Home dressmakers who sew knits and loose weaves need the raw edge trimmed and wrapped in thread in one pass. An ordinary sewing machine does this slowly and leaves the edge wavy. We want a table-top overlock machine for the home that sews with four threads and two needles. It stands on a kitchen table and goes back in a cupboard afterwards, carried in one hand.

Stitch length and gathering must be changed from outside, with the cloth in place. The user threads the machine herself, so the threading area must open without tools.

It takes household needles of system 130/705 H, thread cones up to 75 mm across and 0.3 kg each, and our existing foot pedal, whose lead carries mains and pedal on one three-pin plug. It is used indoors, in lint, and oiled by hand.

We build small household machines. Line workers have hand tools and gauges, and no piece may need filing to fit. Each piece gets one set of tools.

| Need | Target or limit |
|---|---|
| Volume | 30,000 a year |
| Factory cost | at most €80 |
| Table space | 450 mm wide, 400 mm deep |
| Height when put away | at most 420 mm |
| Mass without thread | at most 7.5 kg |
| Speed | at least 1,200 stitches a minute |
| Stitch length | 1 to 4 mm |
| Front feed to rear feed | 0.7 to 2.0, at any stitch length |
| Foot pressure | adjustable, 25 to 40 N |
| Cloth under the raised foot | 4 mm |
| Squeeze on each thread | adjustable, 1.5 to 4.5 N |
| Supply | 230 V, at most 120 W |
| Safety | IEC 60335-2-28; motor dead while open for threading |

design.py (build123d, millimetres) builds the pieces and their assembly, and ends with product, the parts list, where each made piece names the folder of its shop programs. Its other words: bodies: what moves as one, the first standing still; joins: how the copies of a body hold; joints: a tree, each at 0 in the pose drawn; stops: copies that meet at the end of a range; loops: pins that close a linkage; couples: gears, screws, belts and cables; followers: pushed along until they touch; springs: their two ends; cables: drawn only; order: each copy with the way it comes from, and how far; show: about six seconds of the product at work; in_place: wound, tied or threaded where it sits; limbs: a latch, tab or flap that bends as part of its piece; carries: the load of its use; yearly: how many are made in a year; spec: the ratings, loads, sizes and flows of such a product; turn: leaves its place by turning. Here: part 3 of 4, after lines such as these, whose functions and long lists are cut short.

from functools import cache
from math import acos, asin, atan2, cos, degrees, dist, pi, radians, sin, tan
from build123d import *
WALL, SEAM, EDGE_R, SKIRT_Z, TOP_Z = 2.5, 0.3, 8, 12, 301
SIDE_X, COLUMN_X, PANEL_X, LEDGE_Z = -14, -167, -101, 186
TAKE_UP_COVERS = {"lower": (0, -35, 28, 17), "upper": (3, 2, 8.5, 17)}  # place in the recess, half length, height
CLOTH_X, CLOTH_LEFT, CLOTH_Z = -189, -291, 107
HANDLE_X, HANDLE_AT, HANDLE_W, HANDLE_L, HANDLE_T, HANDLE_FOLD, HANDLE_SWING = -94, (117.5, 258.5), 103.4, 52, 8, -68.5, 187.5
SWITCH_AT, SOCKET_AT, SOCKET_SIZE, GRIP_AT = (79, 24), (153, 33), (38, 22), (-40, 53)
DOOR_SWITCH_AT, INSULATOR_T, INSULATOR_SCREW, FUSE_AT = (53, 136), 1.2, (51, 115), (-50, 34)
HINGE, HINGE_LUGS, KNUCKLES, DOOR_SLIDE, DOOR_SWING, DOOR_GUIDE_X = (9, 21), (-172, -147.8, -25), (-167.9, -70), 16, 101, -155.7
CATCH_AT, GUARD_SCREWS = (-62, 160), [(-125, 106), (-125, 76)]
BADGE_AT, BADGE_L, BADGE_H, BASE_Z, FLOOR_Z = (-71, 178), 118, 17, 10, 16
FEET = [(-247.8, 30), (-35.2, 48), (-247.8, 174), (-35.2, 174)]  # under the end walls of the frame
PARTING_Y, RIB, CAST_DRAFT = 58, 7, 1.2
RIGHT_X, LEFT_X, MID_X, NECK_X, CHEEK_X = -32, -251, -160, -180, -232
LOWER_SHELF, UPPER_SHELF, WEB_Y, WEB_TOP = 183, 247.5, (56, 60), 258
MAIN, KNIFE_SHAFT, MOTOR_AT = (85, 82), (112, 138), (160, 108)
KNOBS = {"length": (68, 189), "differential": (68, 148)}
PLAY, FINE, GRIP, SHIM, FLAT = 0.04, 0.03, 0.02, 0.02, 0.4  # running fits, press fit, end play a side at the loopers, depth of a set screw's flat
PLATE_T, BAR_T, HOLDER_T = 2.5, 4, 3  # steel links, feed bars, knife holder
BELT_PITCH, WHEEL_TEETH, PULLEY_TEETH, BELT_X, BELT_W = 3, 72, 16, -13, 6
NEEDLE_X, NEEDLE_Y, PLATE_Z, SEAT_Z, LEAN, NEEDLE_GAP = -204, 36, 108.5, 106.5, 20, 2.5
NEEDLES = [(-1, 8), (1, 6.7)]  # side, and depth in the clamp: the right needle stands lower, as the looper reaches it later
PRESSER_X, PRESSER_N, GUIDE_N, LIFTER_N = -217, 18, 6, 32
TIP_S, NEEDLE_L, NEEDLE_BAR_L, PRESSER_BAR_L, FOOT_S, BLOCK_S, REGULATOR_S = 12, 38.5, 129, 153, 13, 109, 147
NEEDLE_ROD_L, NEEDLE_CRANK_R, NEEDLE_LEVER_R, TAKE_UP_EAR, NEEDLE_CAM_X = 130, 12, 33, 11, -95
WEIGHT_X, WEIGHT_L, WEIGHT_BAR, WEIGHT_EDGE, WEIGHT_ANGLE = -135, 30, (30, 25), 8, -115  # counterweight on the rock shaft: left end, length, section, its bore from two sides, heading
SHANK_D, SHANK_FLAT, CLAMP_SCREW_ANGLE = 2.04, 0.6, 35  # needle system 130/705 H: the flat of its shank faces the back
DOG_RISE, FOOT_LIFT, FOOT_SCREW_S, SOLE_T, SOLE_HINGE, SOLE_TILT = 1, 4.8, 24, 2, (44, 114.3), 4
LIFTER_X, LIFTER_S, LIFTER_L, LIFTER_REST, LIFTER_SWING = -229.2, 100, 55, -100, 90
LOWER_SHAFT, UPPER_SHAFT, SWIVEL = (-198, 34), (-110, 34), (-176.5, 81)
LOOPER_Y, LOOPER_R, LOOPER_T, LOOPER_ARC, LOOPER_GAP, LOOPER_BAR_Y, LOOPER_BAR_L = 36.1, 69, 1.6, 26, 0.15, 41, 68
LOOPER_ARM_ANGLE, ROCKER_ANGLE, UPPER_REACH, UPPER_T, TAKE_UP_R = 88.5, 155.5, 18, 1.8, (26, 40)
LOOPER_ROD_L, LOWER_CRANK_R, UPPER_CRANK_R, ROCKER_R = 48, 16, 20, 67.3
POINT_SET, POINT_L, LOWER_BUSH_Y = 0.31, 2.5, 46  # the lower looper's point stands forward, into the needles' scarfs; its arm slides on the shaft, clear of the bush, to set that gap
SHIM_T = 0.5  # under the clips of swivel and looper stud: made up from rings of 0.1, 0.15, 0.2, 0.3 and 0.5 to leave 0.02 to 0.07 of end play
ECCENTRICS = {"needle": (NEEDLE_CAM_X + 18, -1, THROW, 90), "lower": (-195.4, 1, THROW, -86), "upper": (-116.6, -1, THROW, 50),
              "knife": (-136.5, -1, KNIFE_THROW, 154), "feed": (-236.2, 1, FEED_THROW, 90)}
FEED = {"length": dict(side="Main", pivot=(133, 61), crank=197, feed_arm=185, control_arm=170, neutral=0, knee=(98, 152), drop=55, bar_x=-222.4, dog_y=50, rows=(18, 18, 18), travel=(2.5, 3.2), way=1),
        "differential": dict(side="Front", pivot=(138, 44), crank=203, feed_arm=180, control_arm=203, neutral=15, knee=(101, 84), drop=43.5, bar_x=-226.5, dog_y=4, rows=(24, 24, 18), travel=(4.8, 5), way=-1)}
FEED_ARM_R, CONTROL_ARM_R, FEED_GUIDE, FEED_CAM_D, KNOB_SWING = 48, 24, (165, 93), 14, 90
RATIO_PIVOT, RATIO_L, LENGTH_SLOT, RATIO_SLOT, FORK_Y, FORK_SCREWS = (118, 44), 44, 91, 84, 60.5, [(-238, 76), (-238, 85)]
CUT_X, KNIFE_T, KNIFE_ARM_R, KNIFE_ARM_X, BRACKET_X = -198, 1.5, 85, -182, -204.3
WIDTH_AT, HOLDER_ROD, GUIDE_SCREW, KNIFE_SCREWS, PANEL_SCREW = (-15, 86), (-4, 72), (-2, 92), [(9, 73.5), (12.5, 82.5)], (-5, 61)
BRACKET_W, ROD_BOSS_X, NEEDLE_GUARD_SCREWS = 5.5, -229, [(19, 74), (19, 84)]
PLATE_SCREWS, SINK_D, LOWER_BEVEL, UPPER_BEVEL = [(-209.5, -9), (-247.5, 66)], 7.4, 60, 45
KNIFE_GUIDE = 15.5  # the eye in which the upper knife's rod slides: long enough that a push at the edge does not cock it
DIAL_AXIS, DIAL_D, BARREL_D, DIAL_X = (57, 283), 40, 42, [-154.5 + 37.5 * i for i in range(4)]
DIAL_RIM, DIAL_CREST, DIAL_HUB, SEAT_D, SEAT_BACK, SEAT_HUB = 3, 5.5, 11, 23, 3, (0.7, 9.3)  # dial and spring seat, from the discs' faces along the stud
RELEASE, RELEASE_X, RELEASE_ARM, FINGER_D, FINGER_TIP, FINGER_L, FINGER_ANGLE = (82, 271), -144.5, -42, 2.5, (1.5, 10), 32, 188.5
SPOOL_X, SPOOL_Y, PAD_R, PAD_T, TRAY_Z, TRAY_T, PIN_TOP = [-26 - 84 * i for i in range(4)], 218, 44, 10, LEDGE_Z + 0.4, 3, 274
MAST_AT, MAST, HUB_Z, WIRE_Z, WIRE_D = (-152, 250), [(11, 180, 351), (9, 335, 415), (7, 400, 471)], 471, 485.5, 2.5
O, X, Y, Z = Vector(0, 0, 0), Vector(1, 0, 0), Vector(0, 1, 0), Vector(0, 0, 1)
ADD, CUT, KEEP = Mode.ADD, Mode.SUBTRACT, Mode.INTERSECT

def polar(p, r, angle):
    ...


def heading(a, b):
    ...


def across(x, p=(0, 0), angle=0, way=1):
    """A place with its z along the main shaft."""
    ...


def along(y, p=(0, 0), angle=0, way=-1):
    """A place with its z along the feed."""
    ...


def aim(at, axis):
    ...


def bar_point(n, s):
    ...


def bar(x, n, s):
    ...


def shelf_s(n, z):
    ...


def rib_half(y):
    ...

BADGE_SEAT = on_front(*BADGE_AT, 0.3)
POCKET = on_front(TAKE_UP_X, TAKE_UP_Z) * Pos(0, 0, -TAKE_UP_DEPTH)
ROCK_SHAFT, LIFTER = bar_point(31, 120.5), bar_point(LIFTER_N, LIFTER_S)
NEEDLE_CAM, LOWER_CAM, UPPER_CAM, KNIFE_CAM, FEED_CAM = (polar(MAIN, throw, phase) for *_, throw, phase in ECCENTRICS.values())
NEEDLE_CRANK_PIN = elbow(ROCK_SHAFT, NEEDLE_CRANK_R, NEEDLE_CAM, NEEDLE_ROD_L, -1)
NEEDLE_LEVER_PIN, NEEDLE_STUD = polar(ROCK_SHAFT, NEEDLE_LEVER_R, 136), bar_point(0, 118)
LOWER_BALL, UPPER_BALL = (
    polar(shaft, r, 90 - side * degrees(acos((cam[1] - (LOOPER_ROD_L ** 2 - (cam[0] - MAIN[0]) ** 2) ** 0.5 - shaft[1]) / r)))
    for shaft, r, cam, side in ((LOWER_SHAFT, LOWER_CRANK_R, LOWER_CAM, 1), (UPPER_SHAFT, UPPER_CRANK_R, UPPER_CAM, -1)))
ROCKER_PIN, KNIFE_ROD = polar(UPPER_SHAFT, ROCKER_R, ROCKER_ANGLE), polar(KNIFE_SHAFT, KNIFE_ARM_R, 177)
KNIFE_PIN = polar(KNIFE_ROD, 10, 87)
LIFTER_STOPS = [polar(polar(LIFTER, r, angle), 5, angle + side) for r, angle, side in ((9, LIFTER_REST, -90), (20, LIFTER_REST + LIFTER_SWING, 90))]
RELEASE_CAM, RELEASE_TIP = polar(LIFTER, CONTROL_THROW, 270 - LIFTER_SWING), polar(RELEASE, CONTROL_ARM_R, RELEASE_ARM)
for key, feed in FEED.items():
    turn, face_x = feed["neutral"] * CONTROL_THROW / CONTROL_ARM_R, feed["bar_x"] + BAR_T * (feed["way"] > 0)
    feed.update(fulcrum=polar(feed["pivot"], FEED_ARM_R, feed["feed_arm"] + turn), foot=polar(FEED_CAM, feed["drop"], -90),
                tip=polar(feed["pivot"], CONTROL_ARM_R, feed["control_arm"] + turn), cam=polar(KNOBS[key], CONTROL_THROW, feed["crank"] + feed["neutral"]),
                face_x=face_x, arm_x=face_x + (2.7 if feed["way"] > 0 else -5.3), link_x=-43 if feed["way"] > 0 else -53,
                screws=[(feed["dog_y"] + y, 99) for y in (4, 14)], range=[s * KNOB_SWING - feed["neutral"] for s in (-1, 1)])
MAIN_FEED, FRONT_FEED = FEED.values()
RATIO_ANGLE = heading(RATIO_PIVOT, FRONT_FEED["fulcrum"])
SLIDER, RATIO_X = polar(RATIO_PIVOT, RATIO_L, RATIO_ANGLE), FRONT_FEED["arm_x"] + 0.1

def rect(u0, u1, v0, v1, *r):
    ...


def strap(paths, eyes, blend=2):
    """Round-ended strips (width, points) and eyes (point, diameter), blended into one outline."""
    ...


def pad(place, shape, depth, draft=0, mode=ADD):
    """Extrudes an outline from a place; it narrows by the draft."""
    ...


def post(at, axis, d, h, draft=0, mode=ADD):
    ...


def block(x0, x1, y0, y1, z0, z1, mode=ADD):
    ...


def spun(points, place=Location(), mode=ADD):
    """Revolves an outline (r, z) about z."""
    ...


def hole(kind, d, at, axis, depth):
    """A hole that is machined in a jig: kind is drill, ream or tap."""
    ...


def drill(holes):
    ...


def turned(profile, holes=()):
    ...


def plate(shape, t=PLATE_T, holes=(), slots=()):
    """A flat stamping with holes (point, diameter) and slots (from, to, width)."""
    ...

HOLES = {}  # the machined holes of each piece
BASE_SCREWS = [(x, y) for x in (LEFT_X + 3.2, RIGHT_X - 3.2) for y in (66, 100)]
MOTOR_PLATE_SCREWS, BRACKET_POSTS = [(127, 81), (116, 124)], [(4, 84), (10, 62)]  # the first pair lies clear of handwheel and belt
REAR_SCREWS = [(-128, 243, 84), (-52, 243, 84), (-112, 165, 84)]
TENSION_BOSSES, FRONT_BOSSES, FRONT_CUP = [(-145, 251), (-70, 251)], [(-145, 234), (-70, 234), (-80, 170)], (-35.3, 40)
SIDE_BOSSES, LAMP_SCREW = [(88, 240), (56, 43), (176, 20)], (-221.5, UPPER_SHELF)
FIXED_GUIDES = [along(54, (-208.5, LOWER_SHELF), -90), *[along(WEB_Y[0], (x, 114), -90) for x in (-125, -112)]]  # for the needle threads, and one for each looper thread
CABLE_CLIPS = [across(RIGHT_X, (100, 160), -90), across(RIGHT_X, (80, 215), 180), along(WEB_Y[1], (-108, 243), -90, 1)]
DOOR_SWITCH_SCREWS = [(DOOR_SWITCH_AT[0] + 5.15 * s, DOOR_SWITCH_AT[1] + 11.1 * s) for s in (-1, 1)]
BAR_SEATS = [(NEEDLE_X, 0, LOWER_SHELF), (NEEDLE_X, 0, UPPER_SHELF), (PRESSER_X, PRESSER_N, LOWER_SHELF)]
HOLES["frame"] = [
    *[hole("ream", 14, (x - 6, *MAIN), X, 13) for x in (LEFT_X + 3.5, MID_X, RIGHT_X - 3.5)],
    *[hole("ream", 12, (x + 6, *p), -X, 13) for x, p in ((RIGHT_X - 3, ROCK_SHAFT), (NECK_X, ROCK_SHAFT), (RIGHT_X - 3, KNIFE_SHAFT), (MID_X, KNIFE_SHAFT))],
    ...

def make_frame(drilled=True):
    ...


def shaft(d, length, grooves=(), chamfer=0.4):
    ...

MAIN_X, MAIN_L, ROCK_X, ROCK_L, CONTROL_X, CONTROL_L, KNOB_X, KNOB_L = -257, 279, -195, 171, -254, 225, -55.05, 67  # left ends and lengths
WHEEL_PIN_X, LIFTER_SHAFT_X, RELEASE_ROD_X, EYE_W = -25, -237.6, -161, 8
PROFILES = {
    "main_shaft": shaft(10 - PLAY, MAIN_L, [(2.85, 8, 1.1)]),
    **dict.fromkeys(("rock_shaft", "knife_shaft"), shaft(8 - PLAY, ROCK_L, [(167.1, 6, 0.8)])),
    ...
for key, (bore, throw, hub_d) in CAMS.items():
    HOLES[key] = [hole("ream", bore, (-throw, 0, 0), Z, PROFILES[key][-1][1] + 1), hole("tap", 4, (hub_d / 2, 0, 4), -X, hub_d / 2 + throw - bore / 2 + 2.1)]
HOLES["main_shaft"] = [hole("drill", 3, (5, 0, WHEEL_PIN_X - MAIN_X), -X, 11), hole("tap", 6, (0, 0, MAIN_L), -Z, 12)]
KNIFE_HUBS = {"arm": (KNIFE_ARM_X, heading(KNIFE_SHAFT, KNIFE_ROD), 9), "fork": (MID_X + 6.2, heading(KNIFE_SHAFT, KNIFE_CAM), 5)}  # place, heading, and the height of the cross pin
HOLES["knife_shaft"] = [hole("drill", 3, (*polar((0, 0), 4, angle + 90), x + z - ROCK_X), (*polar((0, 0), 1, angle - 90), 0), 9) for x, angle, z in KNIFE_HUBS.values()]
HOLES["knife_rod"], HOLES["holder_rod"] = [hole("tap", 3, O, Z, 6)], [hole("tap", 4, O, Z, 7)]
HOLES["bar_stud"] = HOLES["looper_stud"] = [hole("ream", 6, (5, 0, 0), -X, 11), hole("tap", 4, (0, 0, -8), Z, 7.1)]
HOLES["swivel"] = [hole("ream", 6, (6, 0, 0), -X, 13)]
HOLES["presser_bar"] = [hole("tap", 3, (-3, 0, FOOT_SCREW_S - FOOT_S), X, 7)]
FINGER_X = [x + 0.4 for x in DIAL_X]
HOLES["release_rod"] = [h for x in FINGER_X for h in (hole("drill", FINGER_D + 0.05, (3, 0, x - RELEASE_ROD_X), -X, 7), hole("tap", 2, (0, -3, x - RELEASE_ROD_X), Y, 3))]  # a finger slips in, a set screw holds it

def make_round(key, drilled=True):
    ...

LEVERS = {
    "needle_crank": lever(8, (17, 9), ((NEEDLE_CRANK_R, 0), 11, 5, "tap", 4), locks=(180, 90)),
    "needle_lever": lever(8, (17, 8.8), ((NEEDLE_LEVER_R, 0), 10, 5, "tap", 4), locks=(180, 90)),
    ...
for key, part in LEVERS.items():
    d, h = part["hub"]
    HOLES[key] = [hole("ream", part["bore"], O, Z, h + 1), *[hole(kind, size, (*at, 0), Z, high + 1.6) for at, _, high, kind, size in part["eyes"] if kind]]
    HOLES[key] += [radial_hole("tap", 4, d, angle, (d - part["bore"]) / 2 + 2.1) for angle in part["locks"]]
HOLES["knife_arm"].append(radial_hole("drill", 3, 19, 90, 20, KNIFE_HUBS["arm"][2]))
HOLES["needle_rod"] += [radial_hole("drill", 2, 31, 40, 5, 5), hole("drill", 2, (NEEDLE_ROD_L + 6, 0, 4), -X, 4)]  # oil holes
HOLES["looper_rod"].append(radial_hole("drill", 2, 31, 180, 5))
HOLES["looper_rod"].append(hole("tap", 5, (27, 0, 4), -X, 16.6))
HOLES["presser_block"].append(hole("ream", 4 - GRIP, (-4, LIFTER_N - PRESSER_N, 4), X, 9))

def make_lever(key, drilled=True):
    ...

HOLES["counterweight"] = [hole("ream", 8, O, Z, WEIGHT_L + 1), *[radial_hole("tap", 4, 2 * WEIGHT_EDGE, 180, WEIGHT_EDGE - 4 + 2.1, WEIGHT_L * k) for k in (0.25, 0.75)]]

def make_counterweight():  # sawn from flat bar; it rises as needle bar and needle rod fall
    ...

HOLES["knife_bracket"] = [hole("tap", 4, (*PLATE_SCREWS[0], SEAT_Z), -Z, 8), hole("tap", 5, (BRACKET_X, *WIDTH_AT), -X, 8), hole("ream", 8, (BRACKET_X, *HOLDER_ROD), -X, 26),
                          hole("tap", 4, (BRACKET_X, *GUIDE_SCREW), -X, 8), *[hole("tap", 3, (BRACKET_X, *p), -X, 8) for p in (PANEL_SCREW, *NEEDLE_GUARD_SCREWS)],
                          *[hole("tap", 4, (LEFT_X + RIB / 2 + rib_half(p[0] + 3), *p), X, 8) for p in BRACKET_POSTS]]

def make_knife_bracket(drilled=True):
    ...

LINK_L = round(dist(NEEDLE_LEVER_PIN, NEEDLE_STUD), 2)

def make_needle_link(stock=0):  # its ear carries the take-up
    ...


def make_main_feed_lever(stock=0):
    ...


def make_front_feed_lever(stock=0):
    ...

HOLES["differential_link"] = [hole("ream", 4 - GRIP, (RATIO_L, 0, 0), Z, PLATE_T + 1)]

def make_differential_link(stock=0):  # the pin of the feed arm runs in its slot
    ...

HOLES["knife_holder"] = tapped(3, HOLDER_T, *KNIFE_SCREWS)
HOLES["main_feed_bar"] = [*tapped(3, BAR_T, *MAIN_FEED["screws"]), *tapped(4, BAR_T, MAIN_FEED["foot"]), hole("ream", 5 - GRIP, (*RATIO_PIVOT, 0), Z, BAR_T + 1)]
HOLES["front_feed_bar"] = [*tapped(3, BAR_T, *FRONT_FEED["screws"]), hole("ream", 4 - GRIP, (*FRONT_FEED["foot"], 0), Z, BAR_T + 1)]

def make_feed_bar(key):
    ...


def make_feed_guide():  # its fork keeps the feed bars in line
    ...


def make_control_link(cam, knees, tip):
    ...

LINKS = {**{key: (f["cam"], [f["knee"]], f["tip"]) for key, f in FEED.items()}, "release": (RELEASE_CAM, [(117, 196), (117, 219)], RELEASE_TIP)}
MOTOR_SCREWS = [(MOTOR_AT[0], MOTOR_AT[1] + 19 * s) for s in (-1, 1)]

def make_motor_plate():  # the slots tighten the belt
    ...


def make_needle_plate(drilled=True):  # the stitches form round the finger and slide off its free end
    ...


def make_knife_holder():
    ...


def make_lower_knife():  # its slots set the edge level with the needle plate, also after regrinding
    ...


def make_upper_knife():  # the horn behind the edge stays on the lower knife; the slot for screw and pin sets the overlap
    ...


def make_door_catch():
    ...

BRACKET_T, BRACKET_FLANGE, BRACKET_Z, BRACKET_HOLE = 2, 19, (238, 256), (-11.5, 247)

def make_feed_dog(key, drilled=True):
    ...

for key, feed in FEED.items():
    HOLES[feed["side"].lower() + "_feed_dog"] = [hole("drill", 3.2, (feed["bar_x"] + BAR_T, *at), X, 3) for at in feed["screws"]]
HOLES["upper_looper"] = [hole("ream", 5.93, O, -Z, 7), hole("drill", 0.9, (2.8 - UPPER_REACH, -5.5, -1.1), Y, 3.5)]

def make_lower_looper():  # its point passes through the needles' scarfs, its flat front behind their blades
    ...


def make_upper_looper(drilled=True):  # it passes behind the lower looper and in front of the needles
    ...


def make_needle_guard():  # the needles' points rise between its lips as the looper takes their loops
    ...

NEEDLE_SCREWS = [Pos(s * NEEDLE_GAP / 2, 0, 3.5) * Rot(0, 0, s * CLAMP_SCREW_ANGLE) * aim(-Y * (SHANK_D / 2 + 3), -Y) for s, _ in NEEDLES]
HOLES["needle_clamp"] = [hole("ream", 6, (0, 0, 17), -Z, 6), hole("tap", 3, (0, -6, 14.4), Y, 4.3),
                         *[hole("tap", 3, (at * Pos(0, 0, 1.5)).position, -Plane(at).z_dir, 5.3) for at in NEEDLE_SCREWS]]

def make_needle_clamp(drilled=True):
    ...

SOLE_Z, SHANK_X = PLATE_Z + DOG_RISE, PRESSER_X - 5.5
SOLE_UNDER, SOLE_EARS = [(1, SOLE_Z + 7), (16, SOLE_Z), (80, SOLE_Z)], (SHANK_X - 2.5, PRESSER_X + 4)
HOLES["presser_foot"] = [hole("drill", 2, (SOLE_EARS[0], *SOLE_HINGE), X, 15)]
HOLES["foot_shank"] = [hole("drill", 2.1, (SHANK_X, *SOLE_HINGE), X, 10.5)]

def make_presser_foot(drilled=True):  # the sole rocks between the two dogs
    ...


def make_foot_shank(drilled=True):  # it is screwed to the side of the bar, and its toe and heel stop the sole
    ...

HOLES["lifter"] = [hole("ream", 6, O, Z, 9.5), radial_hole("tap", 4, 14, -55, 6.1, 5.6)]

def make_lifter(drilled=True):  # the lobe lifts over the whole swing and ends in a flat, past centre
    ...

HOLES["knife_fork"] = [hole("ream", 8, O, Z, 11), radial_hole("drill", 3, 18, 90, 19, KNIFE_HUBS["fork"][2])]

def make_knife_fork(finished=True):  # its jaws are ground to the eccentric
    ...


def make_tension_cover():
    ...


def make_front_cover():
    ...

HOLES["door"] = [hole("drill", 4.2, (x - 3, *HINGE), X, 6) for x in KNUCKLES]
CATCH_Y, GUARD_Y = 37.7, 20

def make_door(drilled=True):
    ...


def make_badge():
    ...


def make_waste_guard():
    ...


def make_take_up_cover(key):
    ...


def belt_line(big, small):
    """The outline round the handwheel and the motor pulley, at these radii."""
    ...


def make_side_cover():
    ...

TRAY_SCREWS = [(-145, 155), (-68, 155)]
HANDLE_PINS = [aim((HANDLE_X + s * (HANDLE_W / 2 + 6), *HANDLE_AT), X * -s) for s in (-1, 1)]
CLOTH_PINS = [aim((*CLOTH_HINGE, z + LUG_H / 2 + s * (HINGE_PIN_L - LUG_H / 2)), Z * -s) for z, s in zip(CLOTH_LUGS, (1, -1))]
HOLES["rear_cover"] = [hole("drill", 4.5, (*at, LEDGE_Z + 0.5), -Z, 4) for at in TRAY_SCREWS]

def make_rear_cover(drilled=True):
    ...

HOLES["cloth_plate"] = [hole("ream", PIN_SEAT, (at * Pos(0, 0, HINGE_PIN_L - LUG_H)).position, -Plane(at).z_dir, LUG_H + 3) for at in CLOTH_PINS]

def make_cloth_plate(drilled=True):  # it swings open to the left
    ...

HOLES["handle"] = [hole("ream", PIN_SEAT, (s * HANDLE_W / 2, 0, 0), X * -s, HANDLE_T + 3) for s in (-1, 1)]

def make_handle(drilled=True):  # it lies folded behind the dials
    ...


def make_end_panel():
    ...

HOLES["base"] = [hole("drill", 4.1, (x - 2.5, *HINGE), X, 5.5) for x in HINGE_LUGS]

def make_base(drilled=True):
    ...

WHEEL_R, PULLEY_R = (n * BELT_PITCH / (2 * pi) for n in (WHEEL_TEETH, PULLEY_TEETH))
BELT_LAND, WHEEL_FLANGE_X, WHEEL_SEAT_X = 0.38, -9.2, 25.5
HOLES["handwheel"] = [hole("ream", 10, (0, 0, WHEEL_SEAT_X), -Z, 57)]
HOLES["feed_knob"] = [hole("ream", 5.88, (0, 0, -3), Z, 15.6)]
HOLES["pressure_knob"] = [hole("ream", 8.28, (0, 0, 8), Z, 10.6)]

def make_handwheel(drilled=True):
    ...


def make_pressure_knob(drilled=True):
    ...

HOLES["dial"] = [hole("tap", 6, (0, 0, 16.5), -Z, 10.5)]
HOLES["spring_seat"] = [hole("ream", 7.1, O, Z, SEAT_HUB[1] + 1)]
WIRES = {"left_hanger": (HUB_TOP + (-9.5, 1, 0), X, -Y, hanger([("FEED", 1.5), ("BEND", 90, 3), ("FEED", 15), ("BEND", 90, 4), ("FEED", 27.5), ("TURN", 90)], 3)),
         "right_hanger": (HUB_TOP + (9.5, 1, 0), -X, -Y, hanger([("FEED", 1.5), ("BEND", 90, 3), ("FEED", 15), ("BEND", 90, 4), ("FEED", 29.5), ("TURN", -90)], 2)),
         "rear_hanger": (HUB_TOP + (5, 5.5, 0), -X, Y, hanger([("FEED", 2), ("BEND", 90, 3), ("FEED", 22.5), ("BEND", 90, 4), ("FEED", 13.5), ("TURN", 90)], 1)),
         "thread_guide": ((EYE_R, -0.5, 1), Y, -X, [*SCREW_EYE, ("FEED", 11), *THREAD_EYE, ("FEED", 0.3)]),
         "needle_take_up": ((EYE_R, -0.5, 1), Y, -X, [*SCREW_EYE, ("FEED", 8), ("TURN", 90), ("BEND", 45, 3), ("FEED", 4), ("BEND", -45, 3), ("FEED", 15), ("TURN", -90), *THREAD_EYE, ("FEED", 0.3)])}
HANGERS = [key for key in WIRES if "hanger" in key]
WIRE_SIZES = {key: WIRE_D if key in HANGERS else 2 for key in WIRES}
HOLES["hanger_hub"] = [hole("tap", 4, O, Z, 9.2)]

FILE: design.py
def make_wire(key):
    at, way, side, moves = WIRES[key]
    at, section = Vector(at), Plane(at, z_dir=way)
    with BuildPart() as p:
        with BuildLine():
            for word, amount, *r in moves:
                if word == "FEED":
                    at = Line(at, at + way * amount) @ 1
                elif word == "TURN":
                    side = side.rotate(Axis(O, way), amount)
                else:
                    hub = Axis(at + side * r[0] * (1 if amount > 0 else -1), way.cross(side))
                    a, b = (hub.position + (at - hub.position).rotate(Axis(O, hub.direction), amount * f) for f in (0.5, 1))
                    at = ThreePointArc(at, a, b) @ 1
                    way, side = (v.rotate(Axis(O, hub.direction), amount) for v in (way, side))
        with BuildSketch(section):
            Circle(WIRE_SIZES[key] / 2)
        sweep()
    return p.part


def hanger_wires():
    return [make_wire(key).moved(Pos(*MAST_AT, HUB_Z).inverse()) for key in HANGERS]

def make_hanger_hub(finished=True):
    with BuildPart() as p:
        spun([(1.6, 0), (4.6, 0), (4.9, 12), (10, 12), (10.3, 6.5), (12.3, 6.5), (12.5, WIRE_Z - HUB_Z), (12.3, 17, 1), (0, 17.2), (0, 12), (1.45, 12)])
        if finished:
            add(hanger_wires(), mode=CUT)
            drill(HOLES["hanger_hub"])
    return p.part


def make_switch_insulator():  # it parts the door switch from the frame and walls its terminals in
    t = INSULATOR_T
    with BuildPart() as p:
        add(plate([(-25, 9), (35, 9), (35, -9), (-4.5, -9), (-4.5, -23), (-15, -23), (-15, -3), (-25, -3)], t, [((INSULATOR_SCREW[1] - DOOR_SWITCH_AT[1], DOOR_SWITCH_AT[0] - INSULATOR_SCREW[0]), 3.2)]))
        for s in (-1, 1):  # the switch's screws end in blind bosses
            post((11.1 * s, -5.15 * s, 0), -Z, 6.6, 7.5, 0.6)
            post((11.1 * s, -5.15 * s, t), -Z, 2.35, 6.5, 0.6, CUT)
        for walls, room in ((rect(14.1, 35, -5.6, 6.9), rect(13, 33.6, -4.2, 5.5)), (rect(-13.5, -4.5, -23, -8.1), rect(-12.1, -5.9, -21.6, -7))):
            pad(Pos(0, 0, t), walls, 16, 0.7)
            pad(Pos(0, 0, t + 16), room, -16, 0.7, CUT)
    return p.part


# ---------------------------------------------------------------- springs (wire, outside, active coils, free and fitted length) and bought parts
SPRINGS = {"presser_spring": (1.3, 11, 10, 41, REGULATOR_S - BLOCK_S - 8), "tension_spring": (1.3, 13.2, 3.5, 11.65, 14 - SEAT_BACK), "dial_spring": (1.2, 9, 3, 11, 8), "holder_spring": (1.2, 11.4, 3.5, 14, 10),
           "knife_spring": (0.8, 8, 6, 20, KNIFE_ARM_X - CUT_X - KNIFE_T), "door_spring": (0.6, 6, 20, 52, HINGE_LUGS[2] - KNUCKLES[1] - 4)}


def ring(bore, d, h, z=0):
    return turned([(bore / 2, z), (d / 2, z), (d / 2, z + h), (bore / 2, z + h)])


def make_spring(key):
    wire, d, *_, fitted = SPRINGS[key]
    return ring(d - 2 * wire, d, fitted)


def make_pan_screw(d, length):
    head, high = {2.9: (5.5, 2.4), 3: (5.6, 2.4), 4: (8, 3.1), 5: (9.5, 3.7)}[d]
    with BuildPart() as p:
        spun([(0, -length), (d / 2, -length), (d / 2, 0), (head / 2, 0), (head / 2, high, high / 2), (0, high)])
        for w, h in ((0.3 * head, 0.4), (0.4, 0.3 * head)):
            block(-w, w, -h, h, high / 2, high, CUT)
    return p.part


def make_pin(d, length, z=0):
    return turned([(r, h + z) for r, h in shaft(d, length, chamfer=0.1 * d)])


def make_set_collar():
    return turned([(3, 0), (6, 0), (6, 8), (3, 8)], [hole("tap", 4, (6, 0, 4), -X, 4)])


def make_clip(groove, d, t):
    with BuildPart() as p:
        add(ring(groove, d, t))
        block(0, d, -0.42 * groove, 0.42 * groove, 0, t, CUT)
    return p.part


def make_nut(d, flats, high):
    return plate([polar((0, 0), flats / 2 / cos(radians(30)), angle) for angle in range(0, 360, 60)], high, [((0, 0), d)])


def make_needle():  # system 130/705 H, size 90
    with BuildPart() as p:
        spun([(0, 0), (0.45, 3), (0.45, 23.5), (SHANK_D / 2, 26.5), (SHANK_D / 2, NEEDLE_L), (0, NEEDLE_L)])
        block(-2, 2, SHANK_FLAT, 2, 20, NEEDLE_L, CUT)
        pad(across(-1), [(0.5, 4.8), (0.25, 5.6), (0.25, 8), (0.5, 9)], 2, mode=CUT)  # scarf
        post((0, -1, 4.1), Y, 0.35, 2, mode=CUT)
    return p.part


def make_rod_end():
    with BuildPart() as p:
        post((0, -3, 0), Y, 18, 6)
        post(O, -Z, 5, 33)
        Sphere(5.56, mode=CUT)
        post((0, -3, 0), Y, 9.5, 6, mode=CUT)
    return p.part


def make_rod_end_ball():
    with BuildPart() as p:
        Sphere(5.53)
        block(-6, 6, -4, 4, -6, 6, KEEP)
        post((0, -4, 0), Y, 5, 8, mode=CUT)
    return p.part


MOTOR_LEADS = [(-95, MOTOR_AT[0] + y, MOTOR_AT[1] - 33) for y in (-4, 4)]


def make_motor():
    with BuildPart() as p:
        spun([(2.55, -10), (2.55, 2), (7, 2), (7, 0), (30, 0, 5), (30, -92, 8), (0, -92), (0, -10)])
        for y, z in MOTOR_SCREWS:
            post((y - MOTOR_AT[0], z - MOTOR_AT[1], 0), -Z, 4, 8, mode=CUT)
        for x, y, z in MOTOR_LEADS:
            post((y - MOTOR_AT[0], z - MOTOR_AT[1], x - RIGHT_X), Y, 3, 6)
    return p.part


def make_pulley():
    r = PULLEY_R - BELT_LAND
    return turned([(2.5, 0), (6, 0), (6, 7), (9, 7), (9, 8.2), (r, 8.2), (r, 18.5), (9, 18.5), (9, 19.7), (2.5, 19.7)], [hole("tap", 3, (6, 0, 3.5), -X, 4)])


def make_belt():  # drawn without its teeth
    with BuildPart() as p:
        for out, mode in ((0.8, ADD), (-BELT_LAND, CUT)):
            pad(Location(), belt_line(WHEEL_R + out, PULLEY_R + out), BELT_W, mode=mode)
    return p.part


def make_switch():
    with BuildPart() as p:
        block(-10.5, 10.5, -7.5, 7.5, 0, 2)
        block(-9.6, 9.6, -6.45, 6.45, -12.5, 0)
        for x in (0, 7):
            block(x - 0.4, x + 0.4, -2.4, 2.4, -20, -12.5)
        block(-10.1, 10.1, -2, 2, -5.5, -WALL - 0.05)
        block(-8, 8, -5.2, 5.2, -4, 2, CUT)
    return p.part


def make_switch_rocker():
    with BuildPart() as p:
        pad(along(5.1), [(-7, -1), (7, -1), (7.3, 2.2), (0, 3), (-7, 5)], 10.2)
    return p.part


def make_socket():
    w, h = SOCKET_SIZE
    with BuildPart() as p:
        pad(Location(), rect(-w / 2 - 2, w / 2 + 2, -h / 2 - 2, h / 2 + 2, 3), 1.2)
        block(-w / 2 + 0.1, w / 2 - 0.1, -h / 2 + 0.1, h / 2 - 0.1, -18, 0)
        block(-12, 12, -h / 2 - 0.5, h / 2 + 0.5, -5, -1.85)
        pad(Pos(0, 0, 2), rect(-w / 2 + 3, w / 2 - 3, -h / 2 + 3, h / 2 - 3, 3), -16, mode=CUT)
        for x in (-9, 0, 9):
            post((x, 0, -24), Z, 3, 22)
    return p.part


def make_door_switch():  # size V3; the common terminal is underneath
    with BuildPart() as p:
        block(-13.9, 13.9, -7.95, 7.95, 0, 10.3)
        block(-13, -10, 7.95, 9.15, 0, 10.3)
        block(-13, -10, 7.3, 9.15, 2.4, 7.9, CUT)
        post((-11.5, 8.2, 1), Z, 1.6, 8.3, mode=CUT)
        block(-9.25, -8.75, -15.95, -7.95, 2.75, 7.55)
        for y in (-1.5, 4.5):
            block(13.9, 21.9, y - 0.25, y + 0.25, 2.75, 7.55)
        for s in (-1, 1):
            post((11.1 * s, -5.15 * s, 0), Z, 3.1, 11, mode=CUT)
    return p.part


def make_switch_lever():
    with BuildPart() as p:
        post((0, 0, 1.1), Z, 1.4, 8.1)
        block(0, 50, 0.4, 0.9, 2.95, 7.35)
    return p.part


def make_fuse_holder():
    with BuildPart() as p:
        spun([(0, -26), (6.2, -26), (6.2, -7), (6.8, -2.75), (6.2, -2.75), (6.2, 0), (7.5, 0), (7.5, 2), (5.5, 2), (5.5, 5), (0, 5)])
        for x in (-3, 3):
            block(x - 0.25, x + 0.25, -2.4, 2.4, -33, -26)
    return p.part


def make_cable_clip():
    with BuildPart() as p:
        pad(along(5), strap([(2.6, [(-10, 1.3), (3.7, 1.3)])], [((-10, 3.25), 6.4)], 0.5), 10)
        post((-10, -5, 3.25), Y, 4, 10, mode=CUT)
        post(O, Z, 4.4, 3, mode=CUT)
    return p.part


LAMP_AT = (LAMP_SCREW[0], 46)


def make_lamp_holder():
    with BuildPart() as p:
        post((*LAMP_AT, 217), Z, 18, 20)
        post((*LAMP_AT, 217), Z, 15, 12, mode=CUT)
        block(LAMP_AT[0] - 4, LAMP_AT[0] + 4, 52.5, 54, 235, UPPER_SHELF + 4)
        post((LAMP_SCREW[0], 52, LAMP_SCREW[1]), Y, 3.4, 3, mode=CUT)
        for x in (-7, 7):
            post((LAMP_AT[0] + x, LAMP_AT[1], 237), Z, 2, 6)
    return p.part


def make_bulb():
    return turned([(0, 191), (7.8, 191, 7), (7.8, 215), (7.5, 215), (7.5, 229), (0, 229)])


def make_mast(i):
    """The foot has a tapped plug, the top an M4 stud."""
    d, z0, z1 = MAST[i]
    with BuildPart() as p:
        add(ring(d - 1.96, d, z1 - z0, z0))
        if i == 0:
            add(ring(4, d, 8, z0))
        if i == 2:
            spun([(0, z1 - 3), (d / 2, z1 - 3), (d / 2, z1), (2, z1), (2, z1 + 8), (0, z1 + 8)])
    return p.part


# ---------------------------------------------------------------- where everything stands
def out(x, p, way=1):
    return aim((x, *p), X * way)


def radial(place, key, length, flat=0):
    """The set screws in the tapped holes of a hub, their tips on the shaft or its flat."""
    return [place * aim(h["at"] + h["axis"] * (h["depth"] - 2.08 + flat - length), -h["axis"]) for h in HOLES[key] if h["kind"] == "tap" and h["axis"].Z == 0]

LOOPERS = {"lower": (LOWER_SHAFT, LOWER_CAM, LOWER_BALL), "upper": (UPPER_SHAFT, UPPER_CAM, UPPER_BALL)}
LOOPER_BAR_ANGLE = heading(ROCKER_PIN, SWIVEL)
LOOPER_BAR = along(LOOPER_BAR_Y, polar(ROCKER_PIN, -5, LOOPER_BAR_ANGLE), LOOPER_BAR_ANGLE - 90) * Rot(-90, 0, 0)
CLAMP = bar(NEEDLE_X, 0, TIP_S + NEEDLE_L - NEEDLES[0][1])
LINK = across(ROCK_X - 2.6, NEEDLE_LEVER_PIN, heading(NEEDLE_LEVER_PIN, NEEDLE_STUD))
TAKE_UP = LINK * Pos(LINK_L, -TAKE_UP_EAR, PLATE_T) * Rot(0, 0, -90)
AT = {
    **{key + " eccentric": across(x, polar(MAIN, throw, phase), phase, way) for key, (x, way, throw, phase) in ECCENTRICS.items()},
    "needle crank": across(NEEDLE_CAM_X + 1.4, ROCK_SHAFT, heading(ROCK_SHAFT, NEEDLE_CRANK_PIN), -1),
    "needle lever": across(ROCK_X, ROCK_SHAFT, heading(ROCK_SHAFT, NEEDLE_LEVER_PIN)), "counterweight": across(WEIGHT_X, ROCK_SHAFT, WEIGHT_ANGLE),
    "looper arm": along(LOOPER_Y, LOWER_SHAFT, LOOPER_ARM_ANGLE, 1), "looper rocker": along(LOOPER_BAR_Y - 6 - SHIM, UPPER_SHAFT, heading(UPPER_SHAFT, ROCKER_PIN)),
    **{"knife " + key: across(x, KNIFE_SHAFT, angle) for key, (x, angle, _) in KNIFE_HUBS.items()}, "lifter": across(LIFTER_X, LIFTER),
    "release cam": across(RELEASE_X - 10.5, RELEASE_CAM, heading(LIFTER, RELEASE_CAM)), "release arm": across(RELEASE_X - 0.1, RELEASE, RELEASE_ARM, -1),
    "left collar": across(FRONT_FEED["face_x"] - 0.05, FEED_GUIDE, 0, -1), "right collar": across(MAIN_FEED["face_x"] + 0.05, FEED_GUIDE),
    "presser block": bar(PRESSER_X, PRESSER_N, BLOCK_S),
    "needle stud": across(NEEDLE_X, NEEDLE_STUD, 90 - LEAN), "looper stud": along(LOOPER_BAR_Y, ROCKER_PIN, LOOPER_BAR_ANGLE),
    "pulley": across(BELT_X - 13.35, MOTOR_AT, 90), "switch": across(0, SWITCH_AT), "door switch": across(RIGHT_X + INSULATOR_T, DOOR_SWITCH_AT, 90),
    "fuse": aim((FUSE_AT[0], 200.57, FUSE_AT[1]), Y)}
FINGERS = [across(x, RELEASE, FINGER_ANGLE) for x in FINGER_X]
LOOPER_TAKE_UPS = [AT["looper rocker"] * Pos(r, 0, 5) * Rot(0, 0, -90) for r in TAKE_UP_R]  # one for each looper thread
for key, (axis, centre, ball) in LOOPERS.items():
    AT[key + " crank"] = along(MAIN[0] - 4, axis, heading(axis, ball))
    AT[key + " rod"] = across(ball[0] - 4, centre, heading(centre, (MAIN[0], ball[1])))
    AT[key + " rod end"] = Location(Plane((ball[0], MAIN[0], ball[1]), X, (0, MAIN[0] - centre[0], ball[1] - centre[1])))
for key, feed in FEED.items():
    AT[key + " feed arm"] = across(feed["arm_x"], feed["pivot"], heading(feed["pivot"], feed["fulcrum"]), feed["way"])
    AT[key + " control arm"] = across(feed["link_x"] - 0.1, feed["pivot"], heading(feed["pivot"], feed["tip"]), -1)
    AT[key + " cam"] = across(KNOB_X + 15 * (feed["way"] < 0), feed["cam"], heading(KNOBS[key], feed["cam"]), feed["way"])

# Small parts, each as (kind, its use, body, place); they go in along their own z. Screws on moving pieces take threadlocker
SMALL = [
    *[("Main bush", "bushes", "frame", out(x, MAIN)) for x in (LEFT_X - 2, MID_X - 5, RIGHT_X - 8)],
    *[("Shaft bush", "bushes", "frame", out(x, p)) for x, p in ((NECK_X - 6, ROCK_SHAFT), (RIGHT_X - 8, ROCK_SHAFT), (MID_X - 6, KNIFE_SHAFT), (RIGHT_X - 8, KNIFE_SHAFT))],
    *[("Shaft bush", "bushes", "frame", along(y, p, 0, way)) for p, y, way in ((LOWER_SHAFT, LOWER_BUSH_Y + 12, -1), (UPPER_SHAFT, LOOPER_BAR_Y + 6, -1), (SWIVEL, LOOPER_BAR_Y + 18 + SHIM, -1), (LOWER_SHAFT, 59, 1), (UPPER_SHAFT, 59, 1))],
    *[("Bar bush", "bushes", "frame", bar(x, n, shelf_s(n, z) - 5)) for x, n, z in BAR_SEATS], *[("Bar bush", "bushes", "frame", out(RIGHT_X - 8, p)) for p in KNOBS.values()],
    ("Feed guide pin", "feed guide", "frame", out(LEFT_X + 45, FEED_GUIDE, -1)), *[("Set collar", k + " collar", "frame", AT[k + " collar"]) for k in ("left", "right")],
    ("Feed pin", "foot pin", "differential feed bar", out(FRONT_FEED["face_x"] - 2.4, FRONT_FEED["foot"])), ("Feed pin", "slider", "ratio link", out(FRONT_FEED["face_x"] - 0.1, SLIDER, -1)),
    ("Link pin", "link pin", "length feed bar", out(RATIO_X + 0.1, RATIO_PIVOT)), ("Sole pin", "sole pin", "sole", out(SOLE_EARS[0] + 14.2, SOLE_HINGE, -1)),
    *[("Hub pin", "hub pins", "knife", AT["knife " + k] * aim((0, -9, z), Y)) for k, (*_, z) in KNIFE_HUBS.items()],
    *[("Hinge pin", body, body, at) for body, pins in (("cloth plate", CLOTH_PINS), ("handle", HANDLE_PINS)) for at in pins], ("Shim", "shim", "frame", out(DIAL_X[-1] - 1.45, RELEASE)),
    ("Presser guide pin", "presser guide", "frame", bar(PRESSER_X, GUIDE_N, 123) * Rot(180, 0, 0)), *[("Stop pin", "bushes", "frame", out(CHEEK_X + 7, p, -1)) for p in LIFTER_STOPS],
    ("Lifter pin", "lifter pin", "presser", out(PRESSER_X + 4, bar_point(LIFTER_N, BLOCK_S + 4), -1)), ("Knife pin", "knife pin", "knife", out(KNIFE_ARM_X + 6, KNIFE_PIN, -1)),
    ("Wheel pin", "wheel pin", "main", aim((WHEEL_PIN_X, MAIN[0] - 8, MAIN[1]), Y)),
    *[("Fulcrum pin", k + " fulcrum", k + " regulator", out(f["arm_x"] + 5.5 * f["way"], f["fulcrum"], -f["way"])) for k, f in FEED.items()],
    *[("Lock nut", k + " nut", k + " rod", AT[k + " rod end"] * Pos(0, 0, 27 - LOOPER_ROD_L)) for k in LOOPERS],
    *[("Stud nut", f"dial {i} nut", "frame", out(x - 1.5 - BRACKET_T, DIAL_AXIS, -1)) for i, x in enumerate(DIAL_X, 1)],
    *[("Wave washer", "knob washers", "frame", out(RIGHT_X + 2, p)) for p in KNOBS.values()],
    ("Crank screw", "needle crank pivot", "rock", out(NEEDLE_CAM_X + 1.4, NEEDLE_CRANK_PIN)), ("Link screw", "needle link pivot", "rock", out(ROCK_X, NEEDLE_LEVER_PIN, -1)),
    ("Link screw", "feed pivot", "length feed bar", out(MAIN_FEED["face_x"], MAIN_FEED["foot"])), ("Pivot screw", "release pivot", "release", out(RELEASE_X - 0.1, RELEASE_TIP)),
    *[("Pivot screw", k + " control pivot", k + " regulator", out(f["link_x"] - 0.1, f["tip"])) for k, f in FEED.items()],
    ("Guide screw", "guide screw", "frame", out(BRACKET_X, GUIDE_SCREW)), *[("Plate screw", "plate screws", "frame", Pos(*p, PLATE_Z) * Rot(0, 0, 80)) for p in PLATE_SCREWS],
    *[("Set screw M4x8", "eccentrics", "main", *radial(AT[k + " eccentric"], "eccentric", 8, FLAT)) for k in ("needle", "lower", "upper")],
    ("Set screw M4x8", "eccentrics", "main", *radial(AT["knife eccentric"], "knife_eccentric", 8, FLAT)), ("Set screw M4x4", "eccentrics", "main", *radial(AT["feed eccentric"], "feed_eccentric", 4, FLAT)),
    *[("Set screw M4x8", "cams", k + " knob", *radial(AT[k + " cam"], "control_cam", 8)) for k in FEED], ("Set screw M4x8", "release cam", "lifter", *radial(AT["release cam"], "control_cam", 8)),
    *[("Set screw M4x4", use, body, at) for use, body, k in (
        ("rock", "rock", "needle crank"), ("rock", "rock", "needle lever"), ("presser", "presser", "presser block"), ("loopers", "lower looper", "lower crank"),
        ("looper arms", "lower looper", "looper arm"), ("loopers", "rocker", "upper crank"), ("looper arms", "rocker", "looper rocker"), ("lifter", "lifter", "lifter")) for at in radial(AT[k], k.replace(" ", "_"), 4)],
    ("Set screw M4x4", "release", "release", *radial(AT["release arm"], "control_arm", 4)), *[("Set screw M4x4", "collars", "frame", AT[k + " collar"] * aim((7, 0, 4), X)) for k in ("left", "right")],
    *[("Set screw M4x4", "regulators", k + " regulator", *radial(AT[f"{k} {arm} arm"], arm + "_arm", 4)) for k in FEED for arm in ("feed", "control")],
    *[("Set screw M4x4", k, body, AT[k] * aim((0, 0, -6.98), -Z)) for k, body in (("needle stud", "needle bar"), ("looper stud", "looper bar"))],
    *[("Set screw M4x4", "counterweight", "rock", at) for at in radial(AT["counterweight"], "counterweight", 4)],
    *[("Set screw M3x3", "needles", "needle bar", CLAMP * at) for at in NEEDLE_SCREWS], ("Set screw M3x3", "clamp", "needle bar", CLAMP * aim((0, FLAT - 5.98, 14.4), -Y)),
    ("Set screw M3x3", "pulley", "motor", AT["pulley"] * aim((5.5, 0, 3.5), X)), *[("Set screw M2x3", "fingers", "release", at * aim((0, -FINGER_D / 2 - 3, 0), -Y)) for at in FINGERS],
    *[("Screw M5x16", k + " ball", body, aim((ball[0], MAIN[0] + 4, ball[1]), Y)) for (k, (*_, ball)), body in zip(LOOPERS.items(), ("lower looper", "rocker"))],
    *[("Screw M3x5", "lower looper", "lower looper", AT["looper arm"] * aim((r, 0, -LOOPER_T), -Z)) for r in (40, 49)],
    ("Screw M3x8", "foot", "presser", out(SHANK_X, bar_point(PRESSER_N, FOOT_SCREW_S), -1)), *[("Screw M3x8", "fork", "frame", aim((x, FORK_Y + PLATE_T, z), Y)) for x, z in FORK_SCREWS],
    *[("Screw M3x6", "needle guard", "frame", out(BRACKET_X - BRACKET_W - 2, p, -1)) for p in NEEDLE_GUARD_SCREWS], ("Screw M4x8", "holder rod", "holder", out(CUT_X - KNIFE_T, HOLDER_ROD)),
    ("Screw M3x6", "upper knife", "blade", out(CUT_X, KNIFE_ROD, -1)), ("Screw M3x6", "lamp", "frame", aim((LAMP_SCREW[0], 52.5, LAMP_SCREW[1]), -Y)),
    *[("Screw M3x6", "guides", "frame", at * Pos(0, 0, 2)) for at in FIXED_GUIDES], *[("Screw M3x6", "looper take-ups", "rocker", at * Pos(0, 0, 2)) for at in LOOPER_TAKE_UPS],
    ("Screw M3x8", "take-up", "needle link", TAKE_UP * Pos(0, 0, 2)), ("Take-up nut", "take-up", "needle link", TAKE_UP * aim((0, 0, -PLATE_T), -Z)),
    *[("Screw M3x6", k + " dog", k + " feed bar", out(f["bar_x"] + BAR_T + 2.6, p)) for k, f in FEED.items() for p in f["screws"]],
    *[("Screw M3x5", "lower knife", "holder", out(CUT_X, p)) for p in KNIFE_SCREWS], ("Screw M3x20", "end panel", "frame", out(CLOTH_X, PANEL_SCREW)),
    *[("Long tapping screw", "door switch", "frame", out(RIGHT_X + INSULATOR_T + 10.3, p)) for p in DOOR_SWITCH_SCREWS],
    ("Screw M3x6", "insulator", "frame", out(RIGHT_X + INSULATOR_T, INSULATOR_SCREW)), ("Screw M3x8", "front cup", "frame", aim((FRONT_CUP[0], 39.5, FRONT_CUP[1]), -Y)),
    *[("Screw M4x8", use, "frame", out(RIGHT_X + PLATE_T, p)) for use, ps in (("motor", MOTOR_SCREWS), ("motor plate", MOTOR_PLATE_SCREWS)) for p in ps],
    *[("Screw M4x8", "rear cover", "frame", aim((x, y + WALL, z), Y)) for x, z, y in REAR_SCREWS],
    *[("Screw M4x6", "tension", "frame", aim((x - 13, WEB_Y[0] - BRACKET_T, 247), -Y)) for x in DIAL_X],
    *[("Screw M4x12", "base", "frame", aim((*p, BASE_Z), -Z)) for p in BASE_SCREWS], *[("Screw M4x12", "knife bracket", "frame", out(LEFT_X, p, -1)) for p in BRACKET_POSTS],
    *[("Screw M4x8", "cable clips", "frame", at * Pos(0, 0, 2.6)) for at in CABLE_CLIPS], ("Screw M4x8", "mast", "frame", aim((*MAST_AT, MAST[0][1] - WALL), -Z)),
    *[("Long tapping screw", use, "frame", aim((x, WEB_Y[1], z), Y)) for use, ps in (("tension cover", TENSION_BOSSES), ("front cover", FRONT_BOSSES)) for x, z in ps],
    *[("Tapping screw", "guard", "door", aim((x, GUARD_Y - 4 * (z < 80) + WALL, z), Y)) for x, z in GUARD_SCREWS], ("Tapping screw", "catch", "door", aim((CATCH_AT[0], CATCH_Y + 1.5, CATCH_AT[1]), Y)),
    *[(kind, "tray", "frame", aim((*p, z), way)) for p in TRAY_SCREWS for kind, z, way in (("Screw M4x12", TRAY_Z + TRAY_T, Z), ("Tray washer", LEDGE_Z - 2.3, -Z), ("Tray nut", LEDGE_Z - 3.1, -Z))],
    *[("Long tapping screw", "side cover", "frame", out(RIGHT_X - RIB / 2 - rib_half(p[0]) - 0.03, p, -1)) for p in SIDE_BOSSES],
    ("Clip 8", "main clip", "main", across(MAIN_X + 2.9, MAIN, 180)), *[("Clip 6", body + " clip", body, across(ROCK_X + 167.15, p, 180)) for body, p in (("rock", ROCK_SHAFT), ("knife", KNIFE_SHAFT))],
    *[("Clip 5", "knob clips", k + " knob", across(KNOB_X + 25.65, p, 180)) for k, p in KNOBS.items()],
    *[("Clip 3.2", "hinge clips", "frame", across(HINGE_LUGS[0] - 4.5 + z, HINGE, 90)) for z in (1.6, 153.8)],
    *[("Clip 4", "control clips", k + " regulator", across(CONTROL_X + z, f["pivot"], 180)) for k, f in FEED.items() for z in (2.15, 222.15)],
    *[("Clip 4", f"dial {i + 1} clip", "frame", across(x + 24.5, DIAL_AXIS, -90)) for i, x in enumerate(DIAL_X)],
    ("Clip 4", "rod clip", "blade", across(CUT_X + KNIFE_T + KNIFE_GUIDE + 17.05, KNIFE_ROD)), ("Clip 4", "width clip", "width knob", across(CUT_X - KNIFE_T - HOLDER_T, WIDTH_AT, 0, -1)),
    ("Clip 6", "holder clip", "holder", across(ROD_BOSS_X - 10, HOLDER_ROD, 0, -1)), ("Clip 6", "looper clip", "lower looper", along(LOWER_BUSH_Y - SHIM, LOWER_SHAFT)),
    *[(kind, use, "swivel", along(LOOPER_BAR_Y + 18 + 2 * SHIM + t, SWIVEL, 0, 1)) for kind, use, t in (("Swivel shim", "swivel shim", 0), ("Clip 6", "swivel clip", SHIM_T))],
    *[(kind, "stud clip", "looper bar", AT["looper stud"] * Pos(0, 0, 6 + EYE_W + 2 * SHIM + t)) for kind, t in (("Shim", 0), ("Clip 4", SHIM_T))],
    ("Clip 4", "lifter clip", "lifter", across(LIFTER_SHAFT_X + 2.15, LIFTER, 180)), ("Clip 4", "release clip", "release", across(RELEASE_ROD_X + 2.2, RELEASE, 180))]


def places(kind):
    return [place for k, _, _, place in SMALL if k == kind]


if __name__ == "__main__":
    home = Location()

    rounds = {key: make_round(key) for key in PROFILES}
    levers = {key: make_lever(key) for key in LEVERS}

    def each(shape, where):
        return [place * shape for place in (places(where) if isinstance(where, str) else where)]

    assembly = Compound(children=[
        home * make_frame(),  # Frame-1
        home * make_base(),  # Base-1
        *each(turned([(0, -BASE_Z), (9.5, -BASE_Z), (11, 0), (0, 0)]), [Pos(*p, BASE_Z) for p in FEET]),  # Rubber foot
        home * make_tension_cover(),  # Tension cover-1
        home * make_front_cover(),  # Front cover-1
        home * make_side_cover(),  # Side cover-1
        home * make_rear_cover(),  # Rear cover-1
        home * make_cloth_plate(),  # Cloth plate-1
        across(HANDLE_X, HANDLE_AT, HANDLE_FOLD) * Location(Plane(O, Z, Y)) * make_handle(),  # Handle-1
        home * make_end_panel(),  # End panel-1
        POCKET * Pos(*TAKE_UP_COVERS["lower"][:2]) * make_take_up_cover("lower"),  # Lower take-up cover-1
        POCKET * Pos(*TAKE_UP_COVERS["upper"][:2]) * make_take_up_cover("upper"),  # Upper take-up cover-1
        home * make_door(),  # Door-1
        BADGE_SEAT * make_badge(),  # Badge plate-1
        home * make_waste_guard(),  # Waste guard-1
        along(CATCH_Y + 1.5, CATCH_AT) * make_door_catch(),  # Door catch-1
        out(HINGE_LUGS[0] - 4.5, HINGE) * rounds["hinge_rod"],  # Hinge rod-1
        out(KNUCKLES[1] + 2.05, HINGE) * make_spring("door_spring"),  # Door spring-1
        across(MAIN_X, MAIN) * rounds["main_shaft"],  # Main shaft-1
        across(0, MAIN) * make_handwheel(),  # Handwheel-1
        across(WHEEL_SEAT_X, MAIN, 70) * rounds["wheel_screw"],  # Wheel screw-1
        *each(rounds["eccentric"], [AT[k + " eccentric"] for k in ("needle", "lower", "upper")]),  # Eccentric
        AT["knife eccentric"] * rounds["knife_eccentric"],  # Knife eccentric-1
        AT["feed eccentric"] * rounds["feed_eccentric"],  # Feed eccentric-1
        across(RIGHT_X) * make_motor_plate(),  # Motor plate-1
        across(RIGHT_X, MOTOR_AT) * make_motor(),  # Motor-1
        across(RIGHT_X, MOTOR_AT) * make_pin(5, 35, -9.9),  # Motor shaft-1
        AT["pulley"] * make_pulley(),  # Motor pulley-1
        across(BELT_X - BELT_W / 2) * make_belt(),  # Belt-1
        across(NEEDLE_CAM_X + 1.5, NEEDLE_CAM, heading(NEEDLE_CAM, NEEDLE_CRANK_PIN)) * levers["needle_rod"],  # Needle rod-1
        across(ROCK_X, ROCK_SHAFT) * rounds["rock_shaft"],  # Rock shaft-1
        AT["needle crank"] * levers["needle_crank"],  # Needle crank-1
        AT["needle lever"] * levers["needle_lever"],  # Needle lever-1
        AT["counterweight"] * make_counterweight(),  # Counterweight-1
        LINK * make_needle_link(),  # Needle link-1
        TAKE_UP * make_wire("needle_take_up"),  # Needle take-up-1
        AT["needle stud"] * rounds["bar_stud"],  # Bar stud-1
        CLAMP * Pos(0, 0, 11) * rounds["needle_bar"],  # Needle bar-1
        CLAMP * make_needle_clamp(),  # Needle clamp-1
        *each(make_needle(), [CLAMP * Pos(s * NEEDLE_GAP / 2, 0, depth - NEEDLE_L) for s, depth in NEEDLES]),  # Needle
        *each(make_wire("thread_guide"), FIXED_GUIDES + LOOPER_TAKE_UPS),  # Thread guide
        Pos(0, 0, SEAT_Z) * make_needle_plate(),  # Needle plate-1
        home * make_needle_guard(),  # Needle guard-1
        bar(PRESSER_X, PRESSER_N, FOOT_S) * rounds["presser_bar"],  # Presser bar-1
        home * make_presser_foot(),  # Presser foot-1
        home * make_foot_shank(),  # Foot shank-1
        AT["presser block"] * levers["presser_block"],  # Presser block-1
        bar(PRESSER_X, PRESSER_N, BLOCK_S + 8) * make_spring("presser_spring"),  # Presser spring-1
        bar(PRESSER_X, PRESSER_N, REGULATOR_S) * rounds["pressure_screw"],  # Pressure screw-1
        bar(PRESSER_X, PRESSER_N, REGULATOR_S + 33) * make_pressure_knob(),  # Pressure knob-1
        AT["lifter"] * make_lifter(),  # Lifter-1
        across(LIFTER_SHAFT_X, LIFTER) * rounds["lifter_shaft"],  # Lifter shaft-1
        across(RELEASE_X) * make_control_link(*LINKS["release"]),  # Release link-1
        across(RELEASE_ROD_X, RELEASE, FINGER_ANGLE) * rounds["release_rod"],  # Release rod-1
        *each(rounds["release_finger"], [at * aim((FINGER_L - 3, 0, 0), -X) for at in FINGERS]),  # Release finger
        *each(levers["looper_rod"], [AT[k + " rod"] for k in LOOPERS]),  # Looper rod
        *each(make_rod_end(), [AT[k + " rod end"] for k in LOOPERS]),  # Rod end
        *each(make_rod_end_ball(), [Pos(AT[k + " rod end"].position) for k in LOOPERS]),  # Rod end ball
        *each(rounds["looper_shaft"], [along(MAIN[0] - 4, p) for p in (LOWER_SHAFT, UPPER_SHAFT)]),  # Looper shaft
        AT["lower crank"] * levers["lower_crank"],  # Lower crank-1
        AT["upper crank"] * levers["upper_crank"],  # Upper crank-1
        AT["looper arm"] * levers["looper_arm"],  # Looper arm-1
        AT["looper arm"] * make_lower_looper(),  # Lower looper-1
        AT["looper rocker"] * levers["looper_rocker"],  # Looper rocker-1
        along(LOOPER_BAR_Y, SWIVEL, LOOPER_BAR_ANGLE, 1) * rounds["swivel"],  # Swivel-1
        LOOPER_BAR * rounds["looper_bar"],  # Looper bar-1
        AT["looper stud"] * rounds["looper_stud"],  # Looper stud-1
        LOOPER_BAR * Pos(0, 0, LOOPER_BAR_L) * make_upper_looper(),  # Upper looper-1
        across(ROCK_X, KNIFE_SHAFT) * rounds["knife_shaft"],  # Knife shaft-1
        AT["knife fork"] * make_knife_fork(),  # Knife fork-1
        AT["knife arm"] * levers["knife_arm"],  # Knife arm-1
        out(CUT_X + KNIFE_T, KNIFE_ROD) * rounds["knife_rod"],  # Knife rod-1
        out(CUT_X + KNIFE_T, KNIFE_ROD) * make_spring("knife_spring"),  # Knife spring-1
        across(CUT_X) * make_upper_knife(),  # Upper knife-1
        across(CUT_X - KNIFE_T) * make_lower_knife(),  # Lower knife-1
        across(CUT_X - KNIFE_T - HOLDER_T) * make_knife_holder(),  # Knife holder-1
        out(CUT_X - KNIFE_T - HOLDER_T, HOLDER_ROD, -1) * rounds["holder_rod"],  # Holder rod-1
        out(ROD_BOSS_X, HOLDER_ROD, -1) * make_spring("holder_spring"),  # Holder spring-1
        out(CUT_X - KNIFE_T + 0.15, WIDTH_AT) * rounds["width_screw"],  # Width screw-1
        home * make_knife_bracket(),  # Knife bracket-1
        across(MAIN_FEED["bar_x"]) * make_feed_bar("length"),  # Main feed bar-1
        across(FRONT_FEED["bar_x"]) * make_feed_bar("differential"),  # Front feed bar-1
        along(FORK_Y + PLATE_T) * make_feed_guide(),  # Feed guide-1
        home * make_feed_dog("length"),  # Main feed dog-1
        home * make_feed_dog("differential"),  # Front feed dog-1
        across(MAIN_FEED["face_x"] + 0.1) * make_main_feed_lever(),  # Main feed lever-1
        across(FRONT_FEED["face_x"] - 2.6) * make_front_feed_lever(),  # Front feed lever-1
        across(RATIO_X, RATIO_PIVOT, RATIO_ANGLE) * make_differential_link(),  # Differential link-1
        across(MAIN_FEED["link_x"]) * make_control_link(*LINKS["length"]),  # Main control link-1
